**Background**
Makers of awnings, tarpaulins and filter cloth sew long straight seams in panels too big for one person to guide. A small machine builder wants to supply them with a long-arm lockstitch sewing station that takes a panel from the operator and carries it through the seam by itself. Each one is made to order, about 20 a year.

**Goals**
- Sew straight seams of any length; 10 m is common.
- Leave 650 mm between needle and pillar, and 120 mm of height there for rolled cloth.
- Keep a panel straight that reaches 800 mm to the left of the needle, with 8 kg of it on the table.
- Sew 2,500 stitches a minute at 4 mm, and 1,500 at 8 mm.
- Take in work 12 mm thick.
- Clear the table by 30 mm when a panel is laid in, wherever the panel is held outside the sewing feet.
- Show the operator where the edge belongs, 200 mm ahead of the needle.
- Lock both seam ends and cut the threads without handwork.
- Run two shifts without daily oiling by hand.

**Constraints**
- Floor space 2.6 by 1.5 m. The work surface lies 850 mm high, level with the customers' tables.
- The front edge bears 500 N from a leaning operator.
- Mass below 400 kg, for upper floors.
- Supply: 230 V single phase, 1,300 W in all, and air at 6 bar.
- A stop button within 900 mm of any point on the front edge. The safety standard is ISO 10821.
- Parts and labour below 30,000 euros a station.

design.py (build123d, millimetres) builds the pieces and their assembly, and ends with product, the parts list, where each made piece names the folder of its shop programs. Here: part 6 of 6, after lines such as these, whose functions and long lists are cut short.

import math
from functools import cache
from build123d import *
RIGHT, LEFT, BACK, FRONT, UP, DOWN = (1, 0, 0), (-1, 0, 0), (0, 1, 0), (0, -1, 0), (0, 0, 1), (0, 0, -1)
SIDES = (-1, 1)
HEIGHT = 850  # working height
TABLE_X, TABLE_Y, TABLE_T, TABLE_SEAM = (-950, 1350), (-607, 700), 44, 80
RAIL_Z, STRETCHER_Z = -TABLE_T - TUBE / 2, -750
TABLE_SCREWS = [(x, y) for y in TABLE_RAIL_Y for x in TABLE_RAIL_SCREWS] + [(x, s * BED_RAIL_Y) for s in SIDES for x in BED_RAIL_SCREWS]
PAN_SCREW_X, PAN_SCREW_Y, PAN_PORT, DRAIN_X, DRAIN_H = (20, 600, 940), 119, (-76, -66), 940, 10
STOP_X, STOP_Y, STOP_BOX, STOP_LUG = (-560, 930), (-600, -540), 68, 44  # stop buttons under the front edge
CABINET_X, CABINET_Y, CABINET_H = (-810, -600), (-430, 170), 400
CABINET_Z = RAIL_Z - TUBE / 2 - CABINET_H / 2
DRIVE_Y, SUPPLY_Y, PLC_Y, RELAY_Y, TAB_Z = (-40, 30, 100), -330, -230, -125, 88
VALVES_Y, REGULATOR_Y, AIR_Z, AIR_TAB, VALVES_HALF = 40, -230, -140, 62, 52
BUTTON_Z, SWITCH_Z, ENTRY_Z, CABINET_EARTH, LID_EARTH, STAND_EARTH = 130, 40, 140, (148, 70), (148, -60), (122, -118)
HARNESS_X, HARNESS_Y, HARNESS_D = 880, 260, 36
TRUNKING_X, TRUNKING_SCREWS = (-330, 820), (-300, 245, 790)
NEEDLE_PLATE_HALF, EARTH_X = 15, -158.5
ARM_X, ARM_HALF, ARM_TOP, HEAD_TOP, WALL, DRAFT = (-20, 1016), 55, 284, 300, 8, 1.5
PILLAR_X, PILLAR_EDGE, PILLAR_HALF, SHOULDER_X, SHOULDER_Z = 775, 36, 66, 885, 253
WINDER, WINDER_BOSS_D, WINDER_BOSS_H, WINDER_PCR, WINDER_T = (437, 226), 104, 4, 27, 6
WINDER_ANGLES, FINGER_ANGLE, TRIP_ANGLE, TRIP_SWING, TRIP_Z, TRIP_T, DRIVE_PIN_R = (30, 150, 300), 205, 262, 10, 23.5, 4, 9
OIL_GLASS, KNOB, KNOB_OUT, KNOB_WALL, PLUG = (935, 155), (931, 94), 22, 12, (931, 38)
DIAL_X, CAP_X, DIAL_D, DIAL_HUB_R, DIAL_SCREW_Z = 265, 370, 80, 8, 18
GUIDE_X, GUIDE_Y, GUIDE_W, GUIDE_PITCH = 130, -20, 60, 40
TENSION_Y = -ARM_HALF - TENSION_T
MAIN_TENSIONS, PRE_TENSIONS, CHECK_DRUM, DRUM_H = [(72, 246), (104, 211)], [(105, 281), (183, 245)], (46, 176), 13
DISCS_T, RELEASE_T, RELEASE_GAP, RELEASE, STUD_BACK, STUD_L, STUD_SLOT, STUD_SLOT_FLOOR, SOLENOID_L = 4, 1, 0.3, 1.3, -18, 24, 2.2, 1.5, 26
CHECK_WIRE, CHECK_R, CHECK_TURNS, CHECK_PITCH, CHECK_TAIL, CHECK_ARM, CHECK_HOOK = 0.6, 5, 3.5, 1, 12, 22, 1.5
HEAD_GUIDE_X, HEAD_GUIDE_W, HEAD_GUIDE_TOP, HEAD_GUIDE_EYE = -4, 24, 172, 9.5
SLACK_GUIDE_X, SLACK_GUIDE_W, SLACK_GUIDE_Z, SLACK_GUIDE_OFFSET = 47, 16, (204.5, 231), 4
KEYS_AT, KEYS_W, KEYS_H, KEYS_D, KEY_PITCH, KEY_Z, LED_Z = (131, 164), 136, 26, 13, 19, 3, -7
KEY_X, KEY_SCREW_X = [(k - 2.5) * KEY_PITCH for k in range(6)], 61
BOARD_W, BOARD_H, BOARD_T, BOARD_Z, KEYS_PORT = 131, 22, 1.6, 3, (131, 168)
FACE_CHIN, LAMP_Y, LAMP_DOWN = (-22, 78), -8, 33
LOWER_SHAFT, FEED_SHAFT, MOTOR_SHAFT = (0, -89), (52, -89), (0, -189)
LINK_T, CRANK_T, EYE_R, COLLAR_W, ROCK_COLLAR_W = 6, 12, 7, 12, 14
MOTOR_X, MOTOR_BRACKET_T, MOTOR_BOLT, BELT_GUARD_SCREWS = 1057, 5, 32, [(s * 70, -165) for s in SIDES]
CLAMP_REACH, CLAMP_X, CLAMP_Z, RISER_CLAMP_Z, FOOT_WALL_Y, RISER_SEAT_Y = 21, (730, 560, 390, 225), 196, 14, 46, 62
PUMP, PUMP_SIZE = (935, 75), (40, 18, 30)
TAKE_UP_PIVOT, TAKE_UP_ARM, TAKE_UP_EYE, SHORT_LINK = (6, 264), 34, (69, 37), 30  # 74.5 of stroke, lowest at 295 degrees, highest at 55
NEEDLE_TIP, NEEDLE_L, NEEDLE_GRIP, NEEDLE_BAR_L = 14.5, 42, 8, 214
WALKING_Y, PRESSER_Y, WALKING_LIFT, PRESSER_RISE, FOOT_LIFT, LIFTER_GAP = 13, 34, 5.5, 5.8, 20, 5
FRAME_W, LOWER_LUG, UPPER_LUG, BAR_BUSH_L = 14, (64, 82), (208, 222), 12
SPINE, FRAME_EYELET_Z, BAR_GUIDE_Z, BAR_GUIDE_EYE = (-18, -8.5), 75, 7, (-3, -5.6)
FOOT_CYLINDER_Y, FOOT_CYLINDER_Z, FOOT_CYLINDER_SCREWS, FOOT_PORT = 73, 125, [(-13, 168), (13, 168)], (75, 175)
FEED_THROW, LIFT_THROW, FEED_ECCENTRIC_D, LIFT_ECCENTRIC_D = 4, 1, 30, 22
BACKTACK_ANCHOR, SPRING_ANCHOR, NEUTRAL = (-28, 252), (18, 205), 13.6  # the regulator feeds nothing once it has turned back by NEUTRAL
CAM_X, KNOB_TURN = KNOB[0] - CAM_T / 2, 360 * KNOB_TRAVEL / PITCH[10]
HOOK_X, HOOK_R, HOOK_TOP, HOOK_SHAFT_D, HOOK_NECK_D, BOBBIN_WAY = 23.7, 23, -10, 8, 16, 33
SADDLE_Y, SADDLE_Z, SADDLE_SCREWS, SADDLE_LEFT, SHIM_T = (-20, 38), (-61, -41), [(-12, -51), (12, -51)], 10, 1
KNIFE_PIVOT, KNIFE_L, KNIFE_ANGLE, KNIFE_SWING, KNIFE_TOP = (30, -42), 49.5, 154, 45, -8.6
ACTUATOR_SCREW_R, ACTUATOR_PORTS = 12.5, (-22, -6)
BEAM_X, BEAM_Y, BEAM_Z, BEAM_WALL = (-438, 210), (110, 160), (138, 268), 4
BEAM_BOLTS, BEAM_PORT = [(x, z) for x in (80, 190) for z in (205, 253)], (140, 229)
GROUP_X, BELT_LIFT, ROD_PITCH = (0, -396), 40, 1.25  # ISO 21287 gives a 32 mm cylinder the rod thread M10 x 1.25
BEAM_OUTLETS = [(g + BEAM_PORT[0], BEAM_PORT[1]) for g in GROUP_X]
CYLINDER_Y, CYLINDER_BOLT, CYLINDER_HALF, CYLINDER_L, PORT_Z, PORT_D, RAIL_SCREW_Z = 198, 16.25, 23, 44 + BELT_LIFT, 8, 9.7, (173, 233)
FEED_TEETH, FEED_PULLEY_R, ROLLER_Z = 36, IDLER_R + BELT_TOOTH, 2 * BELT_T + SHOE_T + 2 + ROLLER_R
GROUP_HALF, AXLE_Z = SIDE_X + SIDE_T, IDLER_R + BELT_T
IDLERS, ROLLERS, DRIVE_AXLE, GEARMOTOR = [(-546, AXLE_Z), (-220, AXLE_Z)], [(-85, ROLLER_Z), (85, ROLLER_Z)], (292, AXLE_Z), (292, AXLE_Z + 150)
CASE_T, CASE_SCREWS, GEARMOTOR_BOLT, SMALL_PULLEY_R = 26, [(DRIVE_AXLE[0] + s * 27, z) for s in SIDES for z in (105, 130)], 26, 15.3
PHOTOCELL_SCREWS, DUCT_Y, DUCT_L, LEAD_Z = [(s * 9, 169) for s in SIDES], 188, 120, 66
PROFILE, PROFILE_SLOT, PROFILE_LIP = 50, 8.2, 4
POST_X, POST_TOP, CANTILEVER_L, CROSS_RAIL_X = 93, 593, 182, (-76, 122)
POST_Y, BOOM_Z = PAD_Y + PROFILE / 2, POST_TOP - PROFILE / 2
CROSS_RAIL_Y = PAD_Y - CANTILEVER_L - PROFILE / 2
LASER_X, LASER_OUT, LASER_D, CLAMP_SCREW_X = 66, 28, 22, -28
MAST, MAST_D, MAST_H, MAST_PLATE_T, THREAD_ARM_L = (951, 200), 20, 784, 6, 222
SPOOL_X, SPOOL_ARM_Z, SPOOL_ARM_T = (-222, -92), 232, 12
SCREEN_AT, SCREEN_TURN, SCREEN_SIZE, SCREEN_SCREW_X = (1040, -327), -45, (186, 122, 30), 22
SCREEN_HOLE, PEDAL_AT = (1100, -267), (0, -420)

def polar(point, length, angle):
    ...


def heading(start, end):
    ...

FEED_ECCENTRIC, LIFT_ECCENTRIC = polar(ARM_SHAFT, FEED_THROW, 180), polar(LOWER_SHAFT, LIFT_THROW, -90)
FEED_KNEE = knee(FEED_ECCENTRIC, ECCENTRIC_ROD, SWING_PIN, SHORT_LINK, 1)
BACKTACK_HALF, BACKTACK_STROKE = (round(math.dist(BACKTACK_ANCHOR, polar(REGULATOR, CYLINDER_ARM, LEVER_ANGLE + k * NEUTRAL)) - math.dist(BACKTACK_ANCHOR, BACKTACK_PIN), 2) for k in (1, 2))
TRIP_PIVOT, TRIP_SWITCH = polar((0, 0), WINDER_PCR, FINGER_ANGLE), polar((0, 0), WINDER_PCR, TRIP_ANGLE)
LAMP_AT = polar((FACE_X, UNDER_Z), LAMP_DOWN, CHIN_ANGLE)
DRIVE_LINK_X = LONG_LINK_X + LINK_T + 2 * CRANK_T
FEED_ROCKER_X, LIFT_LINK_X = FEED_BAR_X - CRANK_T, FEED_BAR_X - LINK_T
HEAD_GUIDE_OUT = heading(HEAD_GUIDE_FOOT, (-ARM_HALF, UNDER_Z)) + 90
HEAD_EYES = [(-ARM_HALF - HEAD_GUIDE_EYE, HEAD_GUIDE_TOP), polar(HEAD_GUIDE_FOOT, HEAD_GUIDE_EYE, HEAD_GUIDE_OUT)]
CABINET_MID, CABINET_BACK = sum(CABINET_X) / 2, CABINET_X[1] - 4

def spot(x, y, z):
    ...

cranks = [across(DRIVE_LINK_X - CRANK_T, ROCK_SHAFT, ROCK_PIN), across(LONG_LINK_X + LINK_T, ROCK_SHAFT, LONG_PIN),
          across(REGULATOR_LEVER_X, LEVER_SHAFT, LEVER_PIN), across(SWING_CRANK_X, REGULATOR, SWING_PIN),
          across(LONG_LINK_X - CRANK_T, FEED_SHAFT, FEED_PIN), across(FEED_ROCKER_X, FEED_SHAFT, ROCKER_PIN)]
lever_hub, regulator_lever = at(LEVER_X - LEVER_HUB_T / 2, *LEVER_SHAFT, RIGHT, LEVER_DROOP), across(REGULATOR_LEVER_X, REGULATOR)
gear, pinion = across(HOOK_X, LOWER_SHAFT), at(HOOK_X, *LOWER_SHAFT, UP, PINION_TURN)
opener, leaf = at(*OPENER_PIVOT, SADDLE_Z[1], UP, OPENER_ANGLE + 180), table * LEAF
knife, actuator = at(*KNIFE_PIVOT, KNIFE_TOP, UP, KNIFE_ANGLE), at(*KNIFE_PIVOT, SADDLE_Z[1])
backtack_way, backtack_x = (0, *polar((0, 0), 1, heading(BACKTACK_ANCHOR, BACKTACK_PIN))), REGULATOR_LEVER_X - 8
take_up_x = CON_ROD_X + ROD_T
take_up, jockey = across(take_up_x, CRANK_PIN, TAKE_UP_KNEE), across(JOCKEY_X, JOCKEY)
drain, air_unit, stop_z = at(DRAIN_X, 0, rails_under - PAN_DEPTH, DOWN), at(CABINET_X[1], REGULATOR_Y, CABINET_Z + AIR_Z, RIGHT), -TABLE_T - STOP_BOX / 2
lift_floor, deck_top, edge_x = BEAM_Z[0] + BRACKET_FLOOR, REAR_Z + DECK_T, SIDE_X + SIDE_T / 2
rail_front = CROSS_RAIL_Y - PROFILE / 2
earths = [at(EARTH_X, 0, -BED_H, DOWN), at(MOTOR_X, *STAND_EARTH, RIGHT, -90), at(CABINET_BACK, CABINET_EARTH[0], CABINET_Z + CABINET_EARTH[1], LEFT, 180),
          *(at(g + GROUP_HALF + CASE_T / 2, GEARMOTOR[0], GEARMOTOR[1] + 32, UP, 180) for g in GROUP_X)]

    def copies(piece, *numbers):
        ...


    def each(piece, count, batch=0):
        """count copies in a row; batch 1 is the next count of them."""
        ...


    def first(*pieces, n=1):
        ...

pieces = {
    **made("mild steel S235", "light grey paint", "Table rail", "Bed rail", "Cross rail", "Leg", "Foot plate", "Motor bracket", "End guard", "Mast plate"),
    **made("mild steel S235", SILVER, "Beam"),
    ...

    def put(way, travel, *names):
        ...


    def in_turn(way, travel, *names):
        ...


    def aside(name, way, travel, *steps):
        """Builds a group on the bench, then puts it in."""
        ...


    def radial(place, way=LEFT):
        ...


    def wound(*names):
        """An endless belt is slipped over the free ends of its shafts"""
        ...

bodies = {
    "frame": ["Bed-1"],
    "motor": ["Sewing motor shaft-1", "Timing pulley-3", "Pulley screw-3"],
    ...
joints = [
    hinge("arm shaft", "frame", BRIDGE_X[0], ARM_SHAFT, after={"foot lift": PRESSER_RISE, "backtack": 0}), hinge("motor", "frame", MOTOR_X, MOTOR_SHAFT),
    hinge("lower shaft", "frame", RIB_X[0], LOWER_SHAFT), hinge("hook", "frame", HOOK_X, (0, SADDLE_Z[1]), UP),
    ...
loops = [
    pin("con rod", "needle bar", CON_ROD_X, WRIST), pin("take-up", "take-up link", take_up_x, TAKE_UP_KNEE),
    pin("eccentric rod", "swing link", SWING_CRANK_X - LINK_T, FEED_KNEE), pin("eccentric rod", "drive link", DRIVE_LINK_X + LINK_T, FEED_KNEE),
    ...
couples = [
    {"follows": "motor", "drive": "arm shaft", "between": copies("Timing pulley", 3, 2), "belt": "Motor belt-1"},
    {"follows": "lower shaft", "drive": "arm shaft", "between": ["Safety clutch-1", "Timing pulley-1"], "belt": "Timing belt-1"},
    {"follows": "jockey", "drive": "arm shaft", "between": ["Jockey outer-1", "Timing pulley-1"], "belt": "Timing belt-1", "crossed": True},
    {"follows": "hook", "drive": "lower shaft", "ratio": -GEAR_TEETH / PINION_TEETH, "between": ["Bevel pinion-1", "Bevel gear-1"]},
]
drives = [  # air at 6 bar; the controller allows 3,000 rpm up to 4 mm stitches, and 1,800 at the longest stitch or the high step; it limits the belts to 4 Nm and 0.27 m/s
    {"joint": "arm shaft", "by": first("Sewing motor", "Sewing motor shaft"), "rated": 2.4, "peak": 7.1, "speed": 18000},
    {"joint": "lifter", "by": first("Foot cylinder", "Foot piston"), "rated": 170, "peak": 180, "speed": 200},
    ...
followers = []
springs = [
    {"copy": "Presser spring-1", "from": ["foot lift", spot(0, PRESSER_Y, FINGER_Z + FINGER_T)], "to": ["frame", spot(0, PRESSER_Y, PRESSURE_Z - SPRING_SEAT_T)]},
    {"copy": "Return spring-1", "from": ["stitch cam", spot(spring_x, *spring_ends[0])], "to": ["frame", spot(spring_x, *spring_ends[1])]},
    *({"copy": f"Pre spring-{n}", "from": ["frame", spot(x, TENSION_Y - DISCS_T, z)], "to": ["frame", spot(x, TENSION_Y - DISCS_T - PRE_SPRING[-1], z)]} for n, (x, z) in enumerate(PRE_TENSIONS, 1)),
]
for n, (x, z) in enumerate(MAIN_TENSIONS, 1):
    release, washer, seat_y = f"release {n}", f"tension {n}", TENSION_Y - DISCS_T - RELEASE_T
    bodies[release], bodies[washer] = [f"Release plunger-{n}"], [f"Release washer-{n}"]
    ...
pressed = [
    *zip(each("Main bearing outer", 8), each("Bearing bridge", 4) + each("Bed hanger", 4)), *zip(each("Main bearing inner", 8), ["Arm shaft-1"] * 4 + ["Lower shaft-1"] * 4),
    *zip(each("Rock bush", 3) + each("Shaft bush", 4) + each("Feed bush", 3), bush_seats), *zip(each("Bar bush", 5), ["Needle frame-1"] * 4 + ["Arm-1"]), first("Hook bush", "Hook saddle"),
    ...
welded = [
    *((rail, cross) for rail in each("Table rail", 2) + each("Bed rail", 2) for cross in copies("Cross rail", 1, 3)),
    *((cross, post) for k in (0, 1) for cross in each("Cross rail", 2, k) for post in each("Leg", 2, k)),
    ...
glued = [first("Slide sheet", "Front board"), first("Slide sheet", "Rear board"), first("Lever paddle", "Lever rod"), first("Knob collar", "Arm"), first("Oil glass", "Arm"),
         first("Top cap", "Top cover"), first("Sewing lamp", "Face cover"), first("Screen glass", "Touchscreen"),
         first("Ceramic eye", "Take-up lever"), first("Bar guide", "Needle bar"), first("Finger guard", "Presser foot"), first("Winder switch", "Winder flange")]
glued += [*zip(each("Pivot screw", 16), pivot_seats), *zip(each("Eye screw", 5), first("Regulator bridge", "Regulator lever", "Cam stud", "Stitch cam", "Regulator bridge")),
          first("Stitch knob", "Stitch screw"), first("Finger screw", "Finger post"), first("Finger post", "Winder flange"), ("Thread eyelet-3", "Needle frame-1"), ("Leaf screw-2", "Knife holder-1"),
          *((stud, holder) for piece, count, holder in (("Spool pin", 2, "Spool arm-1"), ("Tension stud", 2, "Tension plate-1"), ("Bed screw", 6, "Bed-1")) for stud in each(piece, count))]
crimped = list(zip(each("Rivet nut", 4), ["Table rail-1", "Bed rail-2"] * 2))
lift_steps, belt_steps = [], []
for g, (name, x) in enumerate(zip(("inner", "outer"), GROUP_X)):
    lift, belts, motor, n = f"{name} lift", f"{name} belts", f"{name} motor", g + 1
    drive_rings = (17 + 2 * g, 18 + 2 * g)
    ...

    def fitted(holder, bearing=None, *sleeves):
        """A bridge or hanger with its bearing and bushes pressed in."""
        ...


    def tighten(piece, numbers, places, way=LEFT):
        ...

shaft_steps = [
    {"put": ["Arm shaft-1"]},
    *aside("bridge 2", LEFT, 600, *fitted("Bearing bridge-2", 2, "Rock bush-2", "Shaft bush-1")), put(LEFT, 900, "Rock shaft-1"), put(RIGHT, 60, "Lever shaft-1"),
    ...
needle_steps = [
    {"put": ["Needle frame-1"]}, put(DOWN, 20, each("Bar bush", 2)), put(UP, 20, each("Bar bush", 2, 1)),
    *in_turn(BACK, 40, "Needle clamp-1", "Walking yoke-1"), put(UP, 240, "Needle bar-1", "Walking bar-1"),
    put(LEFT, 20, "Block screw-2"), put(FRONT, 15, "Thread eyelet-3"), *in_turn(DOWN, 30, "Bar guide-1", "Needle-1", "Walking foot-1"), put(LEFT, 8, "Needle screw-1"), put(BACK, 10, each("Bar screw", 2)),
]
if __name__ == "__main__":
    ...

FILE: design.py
    arm_steps = [
        {"put": ["Arm-1"]}, put(DOWN, 40, "Bar bush-5", "Harness clamp-5"), put(UP, 120, each("Harness clamp", 4)), {"put": ["Oil pump-1"], "path": [[0, -30, 0], [0, 0, -110]]},
        put(BACK, 25, each("Wall screw", 6), "Riser screw-1"),
        {"group": "shafts", "steps": shaft_steps}, {"put": ["@shafts"], "path": [[0, 0, 55], [0, 2, 0], [0, 0, 350]]},
        *in_turn(UP, 30, each("Bridge dowel", 8), each("Bridge screw", 6) + copies("Bridge screw", 9, 10)),
        *aside("jockey", DOWN, 180, {"put": ["Jockey stud-1"]}, put(LEFT, 20, first("Jockey inner", "Jockey outer"))), put(RIGHT, 25, "Jockey screw-1"),
        *aside("needle frame", LEFT, 60, *needle_steps), put(FRONT, 40, "Crank screw-9"),
        *in_turn(BACK, 50, first("Foot cylinder", "Foot piston"), each("Foot cylinder screw", 2), "Presser finger-1"), *in_turn(LEFT, 40, "Presser spring-1", "Spring seat-1"),
        *in_turn(DOWN, 200, "Presser bar-1", "Presser foot-1"), put(BACK, 10, "Bar screw-3"), put(BACK, 50, "Block screw-3"), put(FRONT, 60, "Finger guard-1"),
        *in_turn(LEFT, 40, "Foot lever-1", "Pivot screw-11", first("Needle link", "Walking link"), copies("Pivot screw", 12, 13, 14, 15), "Face cover-1", each("Cover screw", 2), "Sewing lamp-1"),
        *in_turn(radial(lever_hub), 150, "Lever rod-1", "Lever paddle-1"), *tighten("Block screw", [1], [lever_hub], BACK),
        *aside("winder", FRONT, 50, {"put": ["Winder flange-1"]}, put(BACK, 30, "Winder motor-1", "Winder motor shaft-1"),
               *in_turn(FRONT, 40, each("Winder motor screw", 2), "Winder spindle-1", "Drive pin-1", "Bobbin ring-1", "Bobbin-2"), put(LEFT, 12, "Spindle screw-1"),
               put(FRONT, 40, "Finger post-1", "Winder switch-1"), put(DOWN, 40, "Winder finger-1"), *in_turn(FRONT, 40, "Finger stop-1", "Finger ring-1", "Finger screw-1")),
        *in_turn(FRONT, 110, each("Winder screw", 3), "Oil glass-1", "Blank plug-1", "Friction ring-1", "Knob collar-1", "Stitch screw-1", "Stitch knob-1", "Plug screw-1",
                 first("Head guide", "Slack guide"), copies("Guard screw", 3, 4, 5, 6)),
        *aside("tension plate", FRONT, 60, {"put": ["Tension plate-1"]}, put(BACK, 40, each("Split stud", 2)), *(put(BACK, 40, first("Release solenoid", "Release plunger", n=n)) for n in (1, 2))),
        *aside("check spring", FRONT, 30, {"put": ["Check drum-1"]}, put(BACK, 10, "Check spring-1")),
        *in_turn(FRONT, 50, "Drum screw-1", each("Tension plate screw", 4), each("Thread eyelet", 2), each("Tension stud", 2), each("Main disc", 2) + each("Pre disc", 2),
                 each("Main disc", 2, 1) + each("Pre disc", 2, 1), each("Release washer", 2), each("Tension spring", 2) + each("Pre spring", 2), each("Main nut", 2) + each("Pre nut", 2),
                 each("Board spacer", 2), "Key board-1", "Key housing-1", each("Key screw", 2)),
    ]
    bed_steps = [
        {"put": ["Bed-1"]}, put(UP, 30, each("Pillar dowel", 2)), put(DOWN, 20, each("Hanger dowel", 6)),
        *aside("lower shafts", DOWN, 130, {"put": ["Lower shaft-1"]}, *aside("hanger 2", LEFT, 520, *fitted("Bed hanger-2", 6, "Feed bush-2")), put(LEFT, 420, "Feed shaft-1"),
               *aside("hanger 3", RIGHT, 250, *fitted("Bed hanger-3", 7, "Feed bush-3")), *in_turn(RIGHT, 220, "Feed crank-1", "Safety clutch-1"), put(FRONT, 20, "Pulley screw-4"),
               *in_turn(LEFT, 160, copies("Main collar", 3, 5), "Spacer ring-3"),
               *aside("hanger 1", LEFT, 150, *fitted("Bed hanger-1", 5, "Feed bush-1")), *in_turn(LEFT, 130, "Spacer ring-2", copies("Main collar", 2, 4), "Bevel gear-1"),
               put(FRONT, 12, "Gear screw-1", copies("Main collar screw", 2, 3)), put(DOWN, 12, "Gear screw-3", copies("Main collar screw", 4, 5)),
               *aside("saddle", UP, 90, {"put": ["Hook saddle-1"]}, *in_turn(UP, 80, "Hook bush-1", first("Hook", "Bobbin case"), "Bobbin-1", "Bobbin latch-1", first("Trimmer actuator", "Actuator shaft")),
                      put(radial(opener), 40, "Case opener-1"), *in_turn(UP, 45, "Pivot screw-16", "Opener finger-1", "Opener screw-1"),
                      put(DOWN, 30, "Bevel pinion-1", each("Actuator screw", 2)), *tighten("Gear screw", [2], [pinion]), put(UP, 20, "Moving knife-1"), *tighten("Knife screw", [1], [knife])),
               put(UP, 30, "Saddle shim-1"), put(RIGHT, 30, each("Saddle screw", 2)), *({"put": [half], "path": [[0, -4 * s, 0], [0, -5 * s, -5], [0, 0, -60]]} for half, s in zip(each("Gear case", 2), SIDES)),
               put(DOWN, 50, each("Gear case screw", 4)),
               *aside("fixed knife", LEFT, 30, {"put": ["Knife holder-1"]}, *in_turn(radial(leaf, UP), 15, "Fixed knife-1", each("Leaf screw", 2))), put(LEFT, 25, each("Holder screw", 2)),
               *aside("feed bar", LEFT, 50, {"put": ["Feed bar-1"]}, put(RIGHT, 20, "Feed dog-1"), *in_turn(LEFT, 25, each("Dog screw", 2), "Lift link-1", "Pivot screw-10", "Lift eccentric-1", "Feed rocker-1"),
                      put(RIGHT, 25, "Pivot screw-9")),
               put(DOWN, 15, "Hub screw-5"), *tighten("Crank screw", (5, 6), cranks[4:]), put(BACK, 12, "Crank screw-10")),
        put(DOWN, 30, each("Hanger screw", 6)),
        *in_turn(UP, 20, "Needle plate-1", "Bed plate-1", "Hook cover-1", each("Plate screw", 4)),
    ]
    closing_steps = [
        put(DOWN, 60, each("Pillar screw", 4)), put(RIGHT, 25, "Pivot screw-8"), *wound("Timing belt-1"),
        *aside("bridge 4", RIGHT, 170, *fitted("Bearing bridge-4", 4)), put(UP, 30, copies("Bridge screw", 7, 8)), put(RIGHT, 150, "Timing pulley-2"), put(UP, 20, "Pulley screw-2"),
        *aside("hanger 4", RIGHT, 70, *fitted("Bed hanger-4", 8)), put(DOWN, 30, copies("Hanger screw", 7, 8)),
        *aside("top cover", UP, 30, {"put": ["Top cover-1"]}, put(DOWN, 50, "Dial encoder-1", "Dial shaft-1"),
               *in_turn(UP, 40, "Dial nut-1", "Speed dial-1", "Top cap-1", "Thread guide-1", each("Guide screw", 2)), *in_turn(BACK, 50, "Dial insert-1", "Dial screw-1")),
        *in_turn(UP, 50, "Pillar cover-1", each("Top cover screw", 4), "Take-up guard-1", "Guide screw-3", "Pressure screw-1"), put(FRONT, 15, each("Guard screw", 2)),
    ]
    order = [
        *aside("stand", UP, 20, {"put": ["Cross rail-1"]}, put(RIGHT, 20, each("Table rail", 2), each("Bed rail", 2)), put(RIGHT, 20, "Cross rail-3"), put(DOWN, 20, "Motor bracket-1"), put(UP, 60, "End guard-1"),
               put(FRONT, 20, copies("Leg", 1, 3)), put(BACK, 20, copies("Leg", 2, 4)), put(DOWN, 100, copies("Cross rail", 2, 4)), *in_turn(DOWN, 100, "Table rail-3", each("Foot plate", 4), each("Foot nut", 4), each("Levelling foot", 4)),
               put(DOWN, 20, each("Rivet nut", 4))),
        *in_turn(UP, 50, "Front board-1", "Rear board-1", "Slide sheet-1", each("Rubber seat", 6), each("Seat sleeve", 6)), put(DOWN, 90, each("Table screw", len(TABLE_SCREWS))),
        put(FRONT, 20, "Harness grommet-1"), put(BACK, 20, "Harness grommet-2"), *in_turn(DOWN, 80, "Trunking-1", each("Trunking screw", 3)),
        *aside("head", UP, 150, *bed_steps, *aside("arm", UP, 120, *arm_steps), *closing_steps),
        put(DOWN, 80, each("Bed screw", 6)),
        *aside("pan", DOWN, 100, {"put": ["Oil pan-1"]}, put(LEFT, 10, "Left pan end-1"), put(RIGHT, 10, "Right pan end-1"), *in_turn(DOWN, 20, "Drain boss-1", "Oil bottle-1")),
        put(DOWN, 80, each("Pan screw", 6)), put(LEFT, 10, "Pan grommet-1"), *in_turn(RIGHT, 20, "Earth lug-2", "Earth screw-2"),
        put(RIGHT, 60, "Sewing motor-1", "Sewing motor shaft-1"), *in_turn(LEFT, 40, each("Motor screw", 4), "Timing pulley-3"), put(DOWN, 20, "Pulley screw-3"), *wound("Motor belt-1"),
        put(DOWN, 150, "Belt guard-1"), put(LEFT, 50, each("Belt guard screw", 2)), *in_turn(DOWN, 80, "Earth lug-1", "Earth screw-1"),
        *in_turn(RIGHT, 150, "Belt cover-1", copies("Cover screw", 3, 4, 5, 6), "Handwheel-1", "Handwheel grip-1"), put(BACK, 60, copies("Hub screw", 2, 3)),
        *aside("post", BACK, 60, {"put": ["Beam block-1"]}, put(UP, 20, "Post-1"), put(DOWN, 100, "Post screw-1"),
               *aside("cantilever", UP, 60, {"put": ["Cantilever-1"]}, put(BACK, 25, "Profile screw-1"), put(FRONT, 25, "Profile screw-2")),
               put(LEFT, 80, "Laser rail-1"), put(LEFT, 140, "Slot nut-1"), put(LEFT, 15, "Profile cap-1"), put(RIGHT, 15, "Profile cap-2"), put(UP, 15, "Profile cap-3"),
               *in_turn(FRONT, 30, "Laser clamp-1", "Clamp screw-1"), put(UP, 90, "Line laser-1"), put(FRONT, 12, "Laser screw-1")),
        *aside("beam", BACK, 60, {"put": ["Beam-1"]}, put(LEFT, 20, "Beam cap-1"), put(RIGHT, 20, "Beam cap-2"), put(BACK, 20, each("Harness grommet", 2, 1)), *lift_steps), put(BACK, 130, each("Beam screw", 4)),
        *belt_steps,
        put(UP, 20, "Mast plate-1"), *aside("thread stand", UP, 20, {"put": ["Mast-1"]}, put(DOWN, 260, "Spool arm-1"), put(RIGHT, 15, "Spool arm screw-1"),
               *in_turn(UP, 130, each("Spool pin", 2), each("Spool plate", 2), first("Winder cone", "Needle cone"), "Thread arm-1", "Thread arm screw-1")),
        *in_turn(DOWN, 80, "Mast plate-2", "Mast screw-1"),
        *aside("screen", UP, 20, {"put": first("Touchscreen", "Screen glass")}, *in_turn(DOWN, 25, "Screen foot-1", each("Screen screw", 2))), put(UP, 40, each("Screen foot screw", 2)),
        *aside("cabinet", DOWN, 30, {"put": ["Cabinet-1"]}, put(LEFT, 220, each("Servo drive", 3), first("Power supply", "Controller", "Safety relay")), *in_turn(LEFT, 220, each("Device screw", 12), "Earth lug-3", "Earth screw-3"),
               *in_turn(RIGHT, 20, first("Valve block", "Filter regulator"), each("Air unit screw", 4)), put(FRONT, 60, "Stop button-1", "Main switch-1"),
               {"put": each("Button nut", 2), "path": [[0, 46, 0], [-150, 0, 0]]}, put(BACK, 20, "Cabinet grommet-1", "Cord grip-1"), *in_turn(LEFT, 20, "Cabinet lid-1", each("Lid screw", 4))),
        *in_turn(DOWN, 80, each("Cabinet screw", 4), each("Stop box", 2), each("Stop box screw", 4)), put(FRONT, 60, copies("Stop button", 2, 3)), put(FRONT, 300, "Pedal-1"),
    ]

    def cable(d, *corners, finish="black rubber"):
        """Runs straight from corner to corner and bends at 3.5 diameters; a corner is (x, y, z) on the frame, or (x, y, z, body)."""
        ways = [(Vector(b[:3]) - Vector(a[:3])).normalized() for a, b in zip(corners, corners[1:])]
        marks = [(corners[0], ways[0], 0)]
        for corner, before, after in zip(corners[1:], ways, ways[1:]):
            lead = 3.5 * d * math.tan(math.radians(before.get_angle(after)) / 2)
            marks += [(corner, before, -lead), (corner, after, lead)] if lead > 0.5 else [(corner, after, 0)]
        return {"d": d, "finish": finish, "through": [[(*corner, "frame")[3], [round(v, 2) for v in spot(*(Vector(corner[:3]) + way * lead))], [round(v, 4) for v in way]]
                                                      for corner, way, lead in [*marks, (corners[-1], ways[-1], 0)]]}

    def lane(trunk, u, v):
        """The corners of a line that keeps its place beside the trunk; u is along x and v along z where the trunk starts."""
        ways = [(Vector(b) - Vector(a)).normalized() for a, b in zip(trunk, trunk[1:])]
        side, corners = Vector(u, 0, v), []
        for point, before, after in zip(trunk, ways[:1] + ways, ways + ways[-1:]):
            mitre = side.dot(after) / (1 + before.dot(after))
            corners.append(tuple(Vector(point) + side - before * mitre))
            side -= (before + after) * mitre
        return corners

    def terminal(y, z):
        depth = {SUPPLY_Y: 110, RELAY_Y: 110, PLC_Y: 75}.get(y, 130)
        return CABINET_BACK - depth - 10, y, CABINET_Z + z

    def from_device(y, z, entry):
        """From a terminal to its lane in the cabinet's grommet."""
        x = CABINET_X[0] + 22 + z / 6
        return terminal(y, z), (x, y, CABINET_Z + z), (x, y, entry[2]), (entry[0], y, entry[2])

    def from_valve(k, port, corner):
        x, y, z = CABINET_X[1] + 42, VALVES_Y + 20 * (k - 2), CABINET_Z + AIR_Z + 15 - 20 * port
        return (x, y, z), (x + 30 + 6 * port, y, z), (x + 30 + 6 * port, y, corner[2]), (x + 30 + 6 * port, *corner[1:])

    def jumper(d, one, other, x):
        return cable(d, one, (x, *one[1:]), (x, *other[1:]), other)

    def until(x, corner):
        return x, *corner[1:]

    # The harness: cabinet, trunking, rear bed rail, pillar, arm, and through the block into the beam
    entry_z, (port_x, port_z), beam_mid, HOSE = CABINET_Z + ENTRY_Z, BEAM_PORT, sum(BEAM_Y) / 2, "blue plastic"
    riser_y, run_y = FOOT_WALL_Y - CLAMP_REACH, ARM_HALF - WALL - CLAMP_REACH
    trunk = [(CABINET_MID, CABINET_Y[1], entry_z), (CABINET_MID, HARNESS_Y, entry_z), (TRUNKING_X[0] - 130, HARNESS_Y, entry_z), (TRUNKING_X[0] - 40, HARNESS_Y, RAIL_Z),
             (HARNESS_X, HARNESS_Y, RAIL_Z), (HARNESS_X, riser_y, RAIL_Z), (HARNESS_X, riser_y, 56), (848, 0, 56), (802, 0, 56), (802, 10, 178),
             (750, run_y, CLAMP_Z), (200, run_y, CLAMP_Z), (port_x, 30, port_z)]
    to_group = [[*trunk, (port_x, BEAM_Y[1], port_z)], [*trunk, (port_x, beam_mid, port_z), (BEAM_OUTLETS[1][0], beam_mid, port_z), (BEAM_OUTLETS[1][0], BEAM_Y[1], port_z)]]
    lanes = [polar((0, 0), 12.5, 360 * k / 20) for k in range(20)]
    to_dial, to_winder, to_trip, to_keys, to_lamp, to_release, to_foot, to_laser = (lane(to_group[0], *lanes[k]) for k in (8, 14, 16, 19, 0, 11, 1, 6))
    to_backtack, to_forward, to_sensor, to_pump = (lane(to_group[0], *lanes[k]) for k in (15, 13, 12, 9))
    group_lanes = [(10, 18, 17, 3), (4, 2, 5, 7)]
    to_motor, to_screen, to_stand, to_bed, to_pedal, to_valves, to_dump = (lane(trunk[:5], *polar((0, 0), 18.5, a)) for a in (225, 135, 180, 270, -30, -60, -75))
    to_trimmer, to_stops = ([lane(trunk[:5], *polar((0, 0), 18.5, a)) for a in pair] for pair in ((0, 25), (60, 90)))

    # Rails: 230 V 6 A from the mains cord through the main switch (10 A breaker) to the three drives and the supply;
    #   24 V 5 A from the supply to the controller and the safety relay, and through the relay's contacts to the controller's outputs (3.2 A in all).
    # Earth: from the cord to the cabinet's lug, and from there by a wire each to the lid, the stand, the bed and both belt groups.
    # Air at 6 bar: filter regulator, dump valve, valve block; one hose to the foot cylinder (closed centre), two each to backtack and trimmer,
    #   and a feed and a pilot hose to the check valve on each lift (open centre).
    # Oil: the pump meters it from the reservoir to both eccentrics, the needle crank, the bars' bushes and the hook; the pan drains into a bottle. The bevel gears run in grease.
    # Sewing motor and its encoder: drive 3, one 7 mm hybrid cable (three phases and earth, 1 mm2, 12 A peak). Inner and outer gearmotor with encoders: drives 2 and 1, the same cable (5 A peak).
    # Controller outputs: winder motor 0.2 A, five valves 0.5 A, two tension solenoids 1 A, oil pump 0.2 A, lamp, laser, key lamps; each has its own cable.
    # Controller inputs, six keys, speed dial, pedal, winder switch, stitch sensor, the relay's signal contact. The touchscreen and the drives hang on its bus.
    # Three stop buttons: two channels to the safety relay, which opens safe torque off on all three drives, cuts the controller's outputs and drops the dump valve.
    #   Lifted belts and feet stay up. No brakes and no fans.
    lug_ends, EARTH, OIL = [tuple((place * Pos(0, 12, 1.5)).position - Vector(0, 0, HEIGHT)) for place in earths], "green plastic", "clear"
    (oil_x, oil_z), oil_y, bush_z = OIL_GLASS, WALL + 3 - PILLAR_HALF, sum(SADDLE_Z) / 2

    def from_earth(entry):
        _, y, z = lug_ends[2]
        return lug_ends[2], (entry[0], y, z), (entry[0], y, entry[2])

    cables = []
    for g, (name, x) in enumerate(zip(("inner", "outer"), GROUP_X)):
        lift, plug, duct_x = f"{name} lift", (x + GROUP_HALF + CASE_T + 136, GEARMOTOR[0] - 41, GEARMOTOR[1]), x + GROUP_HALF + 5
        power, cell, earth, *hoses = (lane(to_group[g], *place) for place in ((0, 4 * SIDES[g]), *(lanes[k] for k in group_lanes[g])))
        cables += [
            cable(7, *from_device(DRIVE_Y[1 - g], 55, power[0]), *power[1:-1], (power[-1][0], 190, power[-1][2]), (plug[0], plug[1] - 24, plug[2], lift), (*plug, lift)),
            cable(3, *from_device(PLC_Y, 36 - 5 * g, cell[0]), *cell[1:-1], (cell[-1][0], DUCT_Y, cell[-1][2]), (x + 100, DUCT_Y, 262), (duct_x, DUCT_Y, 262),
                  (duct_x, DUCT_Y, deck_top + DUCT_L, lift), (duct_x, DUCT_Y, LEAD_Z, lift), (x, DUCT_Y, LEAD_Z, lift), (x, 175, LEAD_Z, lift))]
        valve_x, valve, hose_y, (lug_x, lug_y, lug_z) = x + CYLINDER_HALF + 13, (CYLINDER_Y, lift_floor + PORT_Z), BEAM_Y[1] + 14, lug_ends[3 + g]
        cables += [
            *(cable(4, *from_valve(g, port, air[1]), *air[2:-1], (air[-1][0], hose_y, air[-1][2]), (x + 80, hose_y, z), (valve_x, hose_y, z),
                    (valve_x, *polar(valve, 7, heading(valve, (hose_y, z)))), finish=HOSE) for port, (air, z) in enumerate(zip(hoses, (166, 196)))),
            cable(3, *from_earth(earth[0]), *earth[1:-1], (earth[-1][0], 185, earth[-1][2]), (lug_x, lug_y - 25, lug_z + 8, lift), (lug_x, lug_y, lug_z, lift), finish=EARTH)]
    wiring_x, switch, lamp_z, floor = CABINET_X[0] + 30, (CABINET_MID, CABINET_Y[0] + 44, CABINET_Z + SWITCH_Z), LAMP_AT[1], 5 - HEIGHT
    button_z, mains_z, air_z = CABINET_Z + BUTTON_Z, CABINET_Z - ENTRY_Z, CABINET_Z + AIR_Z
    eye = tuple((take_up * Pos(*TAKE_UP_EYE)).position - Vector(0, 0, HEIGHT))
    laser_loop = [polar((LASER_X - 38, BOOM_Z + 72), 40, 262 - 35 * k) for k in range(8)]
    cone_x, arm_eye_z = MAST[0] + SPOOL_X[1], MAST_H - 12
    pump_x, pump_foot, pump_top = PUMP[0], PUMP[1] - PUMP_SIZE[2] / 2, PUMP[1] + PUMP_SIZE[2] / 2
    strap_x, strap = DRIVE_LINK_X + LINK_T + 5, polar(FEED_ECCENTRIC, FEED_ECCENTRIC_D / 2 + 4, heading(FEED_KNEE, FEED_ECCENTRIC))
    solenoids = [(x + 10, TENSION_Y - STUD_BACK + SOLENOID_L - 8, z) for x, z in MAIN_TENSIONS]
    trip_x, trip_z = WINDER[0] + TRIP_SWITCH[0], WINDER[1] + TRIP_SWITCH[1]
    guide_z, check_hook = NEEDLE_TIP + NEEDLE_L - NEEDLE_GRIP + BAR_GUIDE_Z, (CHECK_DRUM[0] - CHECK_ARM, CHECK_DRUM[1] - CHECK_R - CHECK_HOOK)
    cables += [
        cable(7, *from_device(DRIVE_Y[2], 55, to_motor[0]), *to_motor[1:], (MOTOR_X + 111, HARNESS_Y, MOTOR_SHAFT[1]), (MOTOR_X + 111, 56, MOTOR_SHAFT[1])),
        cable(3, *from_device(PLC_Y, 26, to_dial[0]), *to_dial[1:11], until(DIAL_X + 70, to_dial[10]), (DIAL_X, 32, HEAD_TOP - 12), (DIAL_X, 12, HEAD_TOP - 12)),
        cable(3, *from_device(PLC_Y, 21, to_winder[0]), *to_winder[1:11], until(WINDER[0] + 6, to_winder[10]), (WINDER[0] + 6, -25, 198), (WINDER[0] + 6, -25, WINDER[1] - 11)),
        cable(3, *from_device(PLC_Y, -3, to_trip[0]), *to_trip[1:11], until(trip_x, to_trip[10]), (trip_x, -8, trip_z), (trip_x, 30.8 - TRIP_Z - ARM_HALF - WINDER_BOSS_H, trip_z)),
        cable(4.5, *from_device(PLC_Y, 16, to_keys[0]), *to_keys[1:11], until(KEYS_PORT[0] + 78, to_keys[10]), (KEYS_PORT[0], 10, KEYS_PORT[1] - 2), (KEYS_PORT[0], TENSION_Y - BOARD_Z, KEYS_PORT[1] - 2)),
        cable(3, *from_device(PLC_Y, 11, to_lamp[0]), *to_lamp[1:11], until(210, to_lamp[10]), (120, 20, 172), (70, 0, 160), (18, -34, lamp_z + 6), (-12, -34, lamp_z + 4), (-28, LAMP_Y, lamp_z), (LAMP_AT[0], LAMP_Y, lamp_z)),
        cable(3, *from_device(PLC_Y, -32, to_release[0]), *to_release[1:11], until(210, to_release[10]), until(160, solenoids[1]), solenoids[1]),
        cable(3, solenoids[1], until(130, solenoids[1]), until(130, solenoids[0]), solenoids[0]),
        cable(3, *from_device(PLC_Y, -35, to_sensor[0]), *to_sensor[1:6], (*to_sensor[5][:2], 34), (backtack_x - 6, -38, 60), (backtack_x - 6, -38, 166),
              (backtack_x - 5, -16, 168, "backtack barrel"), (backtack_x - 3, -16, 182, "backtack barrel")),
        cable(3, *from_device(PLC_Y, -38, to_pump[0]), *to_pump[1:6], (*to_pump[5][:2], 34), (900, 49, PUMP[1]), (pump_x - PUMP_SIZE[0] / 2, 49, PUMP[1])),
        cable(3, *from_device(PLC_Y, 6, to_laser[0]), *to_laser[1:-1], (to_laser[-1][0], 175, to_laser[-1][2]), (POST_X, 175, BEAM_Z[1] + 3), (POST_X, POST_Y + 16, BEAM_Z[1] + 3),
              (POST_X, POST_Y + 16, BOOM_Z - 20), (POST_X, POST_Y + 32, BOOM_Z), (POST_X, POST_Y + 32, POST_TOP + 7), (POST_X, CROSS_RAIL_Y + 10, POST_TOP + 7),
              *((x, CROSS_RAIL_Y - (PROFILE / 2 + LASER_OUT) * k / 7, z) for k, (x, z) in enumerate(laser_loop)), (LASER_X, rail_front - LASER_OUT, BOOM_Z + 60)),
        cable(5, *from_device(PLC_Y, 1, to_screen[0]), *to_screen[1:], (1000, HARNESS_Y, -110), (1200, HARNESS_Y, -110), (1200, SCREEN_HOLE[1], -110), (*SCREEN_HOLE, -110),
              (*SCREEN_HOLE, 50), (*polar(SCREEN_AT, SCREEN_SIZE[2] / 2, SCREEN_TURN + 90), 50)),
        *(cable(4, *from_valve(4, port, air[1]), until(-480 + 3 * s, air[1]), (-480 + 3 * s, PAN_PORT[0] + 2.1 * s, -105), *((x, PAN_PORT[0] + 2.1 * s, z) for x, z in ((-200, -105), (-90, PAN_PORT[1]), (-15, PAN_PORT[1]))),
                (40, PAN_PORT[0] + 2.1 * s, PAN_PORT[1]), *((74 + 2 * s, -54 + 4 * s, z) for z in (PAN_PORT[1], SADDLE_Z[1] + 10)),
                (*polar(KNIFE_PIVOT, 17, angle), SADDLE_Z[1] + 10), finish=HOSE) for port, (air, s, angle) in enumerate(zip(to_trimmer, SIDES, ACTUATOR_PORTS))),
        cable(5, *from_device(PLC_Y, -9, to_pedal[0]), to_pedal[1], (*to_pedal[1][:2], floor), (PEDAL_AT[0], -150, floor), (PEDAL_AT[0], PEDAL_AT[1] + 110, floor)),
        cable(5, *from_device(PLC_Y, -15, to_valves[0]), to_valves[1], (CABINET_X[1] + 10, HARNESS_Y, air_z + 15), (CABINET_X[1] + 10, VALVES_Y + VALVES_HALF, air_z + 15)),

        cable(3, *from_device(RELAY_Y, -10, to_dump[0]), to_dump[1], (CABINET_X[1] + 22, HARNESS_Y, air_z + 70), (CABINET_X[1] + 22, REGULATOR_Y + 38, air_z + 70), (CABINET_X[1] + 22, REGULATOR_Y + 38, air_z + 48)),
        *(cable(5, *from_device(RELAY_Y, 10 * k, line[0]), line[1], until(STOP_X[0] + 8 * k, line[1]), (STOP_X[0] + 8 * k, 200, -110), (STOP_X[0] + 8 * k, -430, -110), *[(x, -430, -110)] * k,
                (x, STOP_Y[1] + 30, stop_z), (x, STOP_Y[0] + 44, stop_z)) for k, (x, line) in enumerate(zip(STOP_X, to_stops))),
        cable(4, *from_valve(2, 0, to_foot[1]), *to_foot[2:11], until(210, to_foot[10]), (FOOT_PORT[0], 20, FOOT_PORT[1]), (FOOT_PORT[0], FOOT_CYLINDER_Y, FOOT_PORT[1]),
              (FOOT_PORT[0], FOOT_CYLINDER_Y, FOOT_CYLINDER_Z + 10), (28, FOOT_CYLINDER_Y, FOOT_CYLINDER_Z + 10), finish=HOSE),
        cable(4, *from_valve(3, 0, to_backtack[1]), *to_backtack[2:6], (*to_backtack[5][:2], 34), (backtack_x - 18, -53, 70), (backtack_x - 18, -53, 185), (backtack_x, -53, 214),
              (backtack_x, -53, 238, "backtack barrel"), (backtack_x, BACKTACK_ANCHOR[0] - 7.2, 238, "backtack barrel"), finish=HOSE),
        cable(4, *from_valve(3, 1, to_forward[1]), *to_forward[2:6], (*to_forward[5][:2], 34), (backtack_x - 12, -53, 70), (backtack_x - 12, -53, 160),
              (backtack_x - 6, -50, 186, "backtack barrel"), (backtack_x, BACKTACK_ANCHOR[0] - 5.6, 186, "backtack barrel"), finish=HOSE),
        cable(3, (oil_x + 12, oil_y, oil_z - 16), (oil_x + 12, oil_y, 70), (oil_x + 15, -30, 42), (oil_x + 15, 49, 42), (oil_x + 15, 49, pump_foot), finish=OIL),
        cable(2, (pump_x - 16, 45, pump_top), (pump_x - 16, 45, 244), (strap_x, 45, 244), (strap_x, 45, 268), (strap_x, strap[0], 268, "eccentric rod"), (strap_x, *strap, "eccentric rod"), finish=OIL),
        cable(2, (pump_x - 13, 45, pump_top), (pump_x - 13, 45, 247), (14, 45, 247), (11, 27, 244), (6.5, 20, 238), (6, WALKING_Y / 2, UPPER_LUG[1], "stitch feed"), finish=OIL),
        cable(2, (pump_x - 10, 45, pump_top), (pump_x - 10, 45, 250), (take_up_x, 45, 250), (take_up_x, 16, 251), finish=OIL),
        cable(2, (pump_x - 16, 41.5, pump_foot), (pump_x - 16, 41.5, -50), (pump_x - 16, -52, -50), (860, -56, -74), (2, -56, -74), (2, 0, -74), (2, 0, bush_z), (HOOK_X - 6, 0, bush_z), finish=OIL),
        cable(2, (pump_x - 13, 41.5, pump_foot), (pump_x - 13, 41.5, -50), (pump_x - 13, -56, -50), (860, -60, -74), (LIFT_LINK_X + 3, -60, -74), (LIFT_LINK_X + 3, -36, LIFT_ECCENTRIC[1], "lift link"),
              (LIFT_LINK_X + 3, -LIFT_ECCENTRIC_D / 2 - 3.5, LIFT_ECCENTRIC[1], "lift link"), finish=OIL),
        cable(6, (CABINET_X[1] + 14, REGULATOR_Y + 54, air_z + 12), (CABINET_X[1] + 14, VALVES_Y - VALVES_HALF, air_z + 12), finish=HOSE),
        cable(8, (CABINET_X[1] + 24, TABLE_Y[1], floor), (CABINET_X[1] + 24, REGULATOR_Y - 100, floor), (CABINET_X[1] + 24, REGULATOR_Y - 100, air_z), (CABINET_X[1] + 24, REGULATOR_Y - 22, air_z), finish=HOSE),
        cable(9, (CABINET_MID, TABLE_Y[1], floor), (CABINET_MID, 330, floor), (CABINET_MID, 330, mains_z), (CABINET_MID, switch[1] - 12, mains_z), (CABINET_MID, switch[1] - 12, switch[2] - 11)),
        jumper(6, (CABINET_MID - 11, switch[1] - 12, switch[2]), terminal(SUPPLY_Y, SWITCH_Z), wiring_x),
        *(jumper(6, terminal(a, -45), terminal(b, -52), wiring_x - 15) for a, b in zip((SUPPLY_Y, *DRIVE_Y), DRIVE_Y)),
        *(jumper(4, terminal(SUPPLY_Y, z), terminal(y, z), wiring_x) for y, z in ((PLC_Y, -28), (RELAY_Y, -36))),
        jumper(4, terminal(RELAY_Y, -24), terminal(PLC_Y, -25), wiring_x - 8),
        *(jumper(4, terminal(a, z), terminal(b, z - 5), wiring_x) for start, z in ((PLC_Y, -22), (RELAY_Y, 20)) for a, b in zip((start, *DRIVE_Y), DRIVE_Y)),
        jumper(4, (CABINET_MID - 11, switch[1] - 12, button_z), terminal(RELAY_Y, 34), wiring_x - 22),
        cable(3, (CABINET_MID + 11, switch[1] - 12, switch[2]), (CABINET_MID + 40, switch[1] - 12, switch[2]), (CABINET_MID + 40, switch[1] - 12, button_z - 20),
              (CABINET_MID + 40, CABINET_EARTH[0], button_z - 20), lug_ends[2], finish=EARTH),
        cable(3, lug_ends[2], until(CABINET_MID, lug_ends[2]), *((x, LID_EARTH[0], CABINET_Z + LID_EARTH[1]) for x in (CABINET_MID, CABINET_X[0] + 12)), finish=EARTH),
        cable(3, *from_earth(to_bed[0]), to_bed[1], until(-450, to_bed[1]), (-450, -12, -110), (EARTH_X, -12, -110), lug_ends[0], finish=EARTH),
        cable(3, *from_earth(to_stand[0]), *to_stand[1:], (MOTOR_X + 20, HARNESS_Y - 20, STAND_EARTH[1]), lug_ends[1], finish=EARTH),
        cable(0.5, (cone_x, MAST[1] - 23, SPOOL_ARM_Z + 148), (cone_x, MAST[1] - 5, arm_eye_z), (cone_x, MAST[1] - 20, arm_eye_z), (GUIDE_X, GUIDE_Y + 16, HEAD_TOP + 13),
              (GUIDE_X, GUIDE_Y + 3, HEAD_TOP + 13), *((x, TENSION_Y - 2, z) for x, z in ((118, 304), (101, 281), (108, 209), (102, 207), (75, 249), (69, 249), (67, 232), (66, 224))),
              *((x, TENSION_Y - 8, z) for x, z in (*(polar(CHECK_DRUM, 14, a) for a in (-10, -45, -80, -115)), check_hook)), (check_hook[0], TENSION_Y - 2, check_hook[1]),
              *((SLACK_GUIDE_X - SLACK_GUIDE_OFFSET, -ARM_HALF - HEAD_GUIDE_EYE, SLACK_GUIDE_Z[1] + rise) for rise in (-4, 3)),
              (eye[0] + 8, *eye[1:], "take-up"), (eye[0] - 9, *eye[1:], "take-up"),
              *((HEAD_GUIDE_X, *polar(place, run, way)) for place, way in zip(HEAD_EYES, (-90, HEAD_GUIDE_OUT + 90)) for run in (-3, 4)),
              *((0, SPINE[0] - 6, FRAME_EYELET_Z + rise, "stitch feed") for rise in (6, -6)), *((*BAR_GUIDE_EYE, guide_z + rise, "needle bar") for rise in (3.5, -2)), (-4, 0, NEEDLE_TIP + 5, "needle bar"),
              (2, 0, NEEDLE_TIP + 5, "needle bar"), finish="#2f62a8 plastic"),
    ]

    stitch = 360 * 9 / (5 * FEED_TEETH)  # the belts' turn for one 9 mm stitch

    def pose(turns, travelled, seconds, backtack=0, lifter=0, rise=0, trimmer=0, opened=0):
        lifted = max(0, lifter - LIFTER_GAP)
        belts = {f"{group} {axis}": round(value, 2) for group in ("inner", "outer") for axis, value in (("belts", stitch * travelled), ("lift", BELT_LIFT * lifted / FOOT_LIFT))}
        return {"move": {"arm shaft": round(360 * turns), "winder": round(180 * turns), "backtack": backtack, "lifter": lifter, "foot lift": lifted + rise, "trimmer": trimmer,
                         "release 1": opened * RELEASE, "release 2": opened * RELEASE, **belts}, "seconds": round(seconds, 3), "steady": True}

    def sew(done, travelled, way=1):
        """One stitch. The belts don't step: they run at the seam's mean speed, geared to the arm shaft by the stitch sensor's reading."""
        phases = [(0, 0), (94, 0), (134, 4.1), (162, PRESSER_RISE), (198, PRESSER_RISE), (226, 4.1), (266, 0), (360, 0)]  # angle, rise of the presser foot
        return [pose(done + angle / 360, travelled + way * angle / 360, (angle - before) / 400, BACKTACK_STROKE * (way < 0), rise=rise) for (before, _), (angle, rise) in zip(phases, phases[1:])]

    product = {
        "name": "Long-arm sewing station with top-feed belts",
        "yearly": 20,
        "pieces": pieces, "bodies": bodies, "joints": joints, "loops": loops, "couples": couples, "drives": drives, "followers": followers, "springs": springs,
        "joins": [[*pair, how] for how, pairs in (("press", pressed), ("weld", welded), ("glue", glued), ("crimp", crimped)) for pair in pairs]
        + [["Hook cover-1", "Bed-1", "rests"], ["Bobbin-1", "Bobbin case-1", "rests"], ["Stitch sensor-1", "Backtack cylinder-1", "clamp"]]
        + [[plate, "Spool arm-1", "rests"] for plate in each("Spool plate", 2)] + [[*pair, "rests"] for pair in zip(first("Winder cone", "Needle cone"), each("Spool plate", 2))],
        "limbs": [{"name": f"key {n}", "of": "Key housing-1", "box": [[x - 7.4, KEY_Z - 5.6, BOARD_Z + BOARD_T], [x + 6.6, KEY_Z + 5.6, KEYS_D + 3]],
                   "at": spot(KEYS_AT[0] + x - 7.5, TENSION_Y - KEYS_D + 0.6, KEYS_AT[1] + KEY_Z), "axis": UP, "range": [0, 4]} for n, x in enumerate(KEY_X, 1)],
        "stops": [{"joint": "stitch length", "at": KNOB_TURN, "between": first("Stitch knob", "Knob collar")},
                  *({"joint": "backtack", "at": end, "between": first("Stitch cam", "Stitch screw")} for end in (0, BACKTACK_STROKE)),
                  *({"joint": "winder trip", "at": end, "between": first("Winder finger", "Finger stop")} for end in (0, TRIP_SWING))],
        "bends": [first("Fixed knife", "Moving knife")],
        "tools": [{"on": "Needle-1", "at": spot(0, 0, NEEDLE_TIP), "payload_kg": 0}],  # the table carries the work
        "carries": [{"on": ["Front board-1"], "newtons": 500}],
        "beside": ["Pedal-1"],
        "cables": cables,
        "order": order,
        "show": [
            pose(0, 0, 0.1, lifter=LIFTER_GAP, opened=1), pose(0, 0, 0.5, lifter=LIFTER_GAP + FOOT_LIFT, opened=1), pose(0, 0, 0.5, lifter=LIFTER_GAP, opened=1), pose(0, 0, 0.1),
            *sew(0, 0), *sew(1, 1), *sew(2, 2), pose(3, 3, 0.3, BACKTACK_STROKE), *sew(3, 3, -1), pose(4, 2, 0.1, opened=1), pose(4, 2, 0.3, trimmer=KNIFE_SWING, opened=1),
            pose(4, 2, 0.2, lifter=LIFTER_GAP, opened=1), pose(4, 2, 0.5, lifter=LIFTER_GAP + FOOT_LIFT, opened=1),
        ],
        "spec": {"grams": 290000, "volts": 230, "watts": 1300},
    }
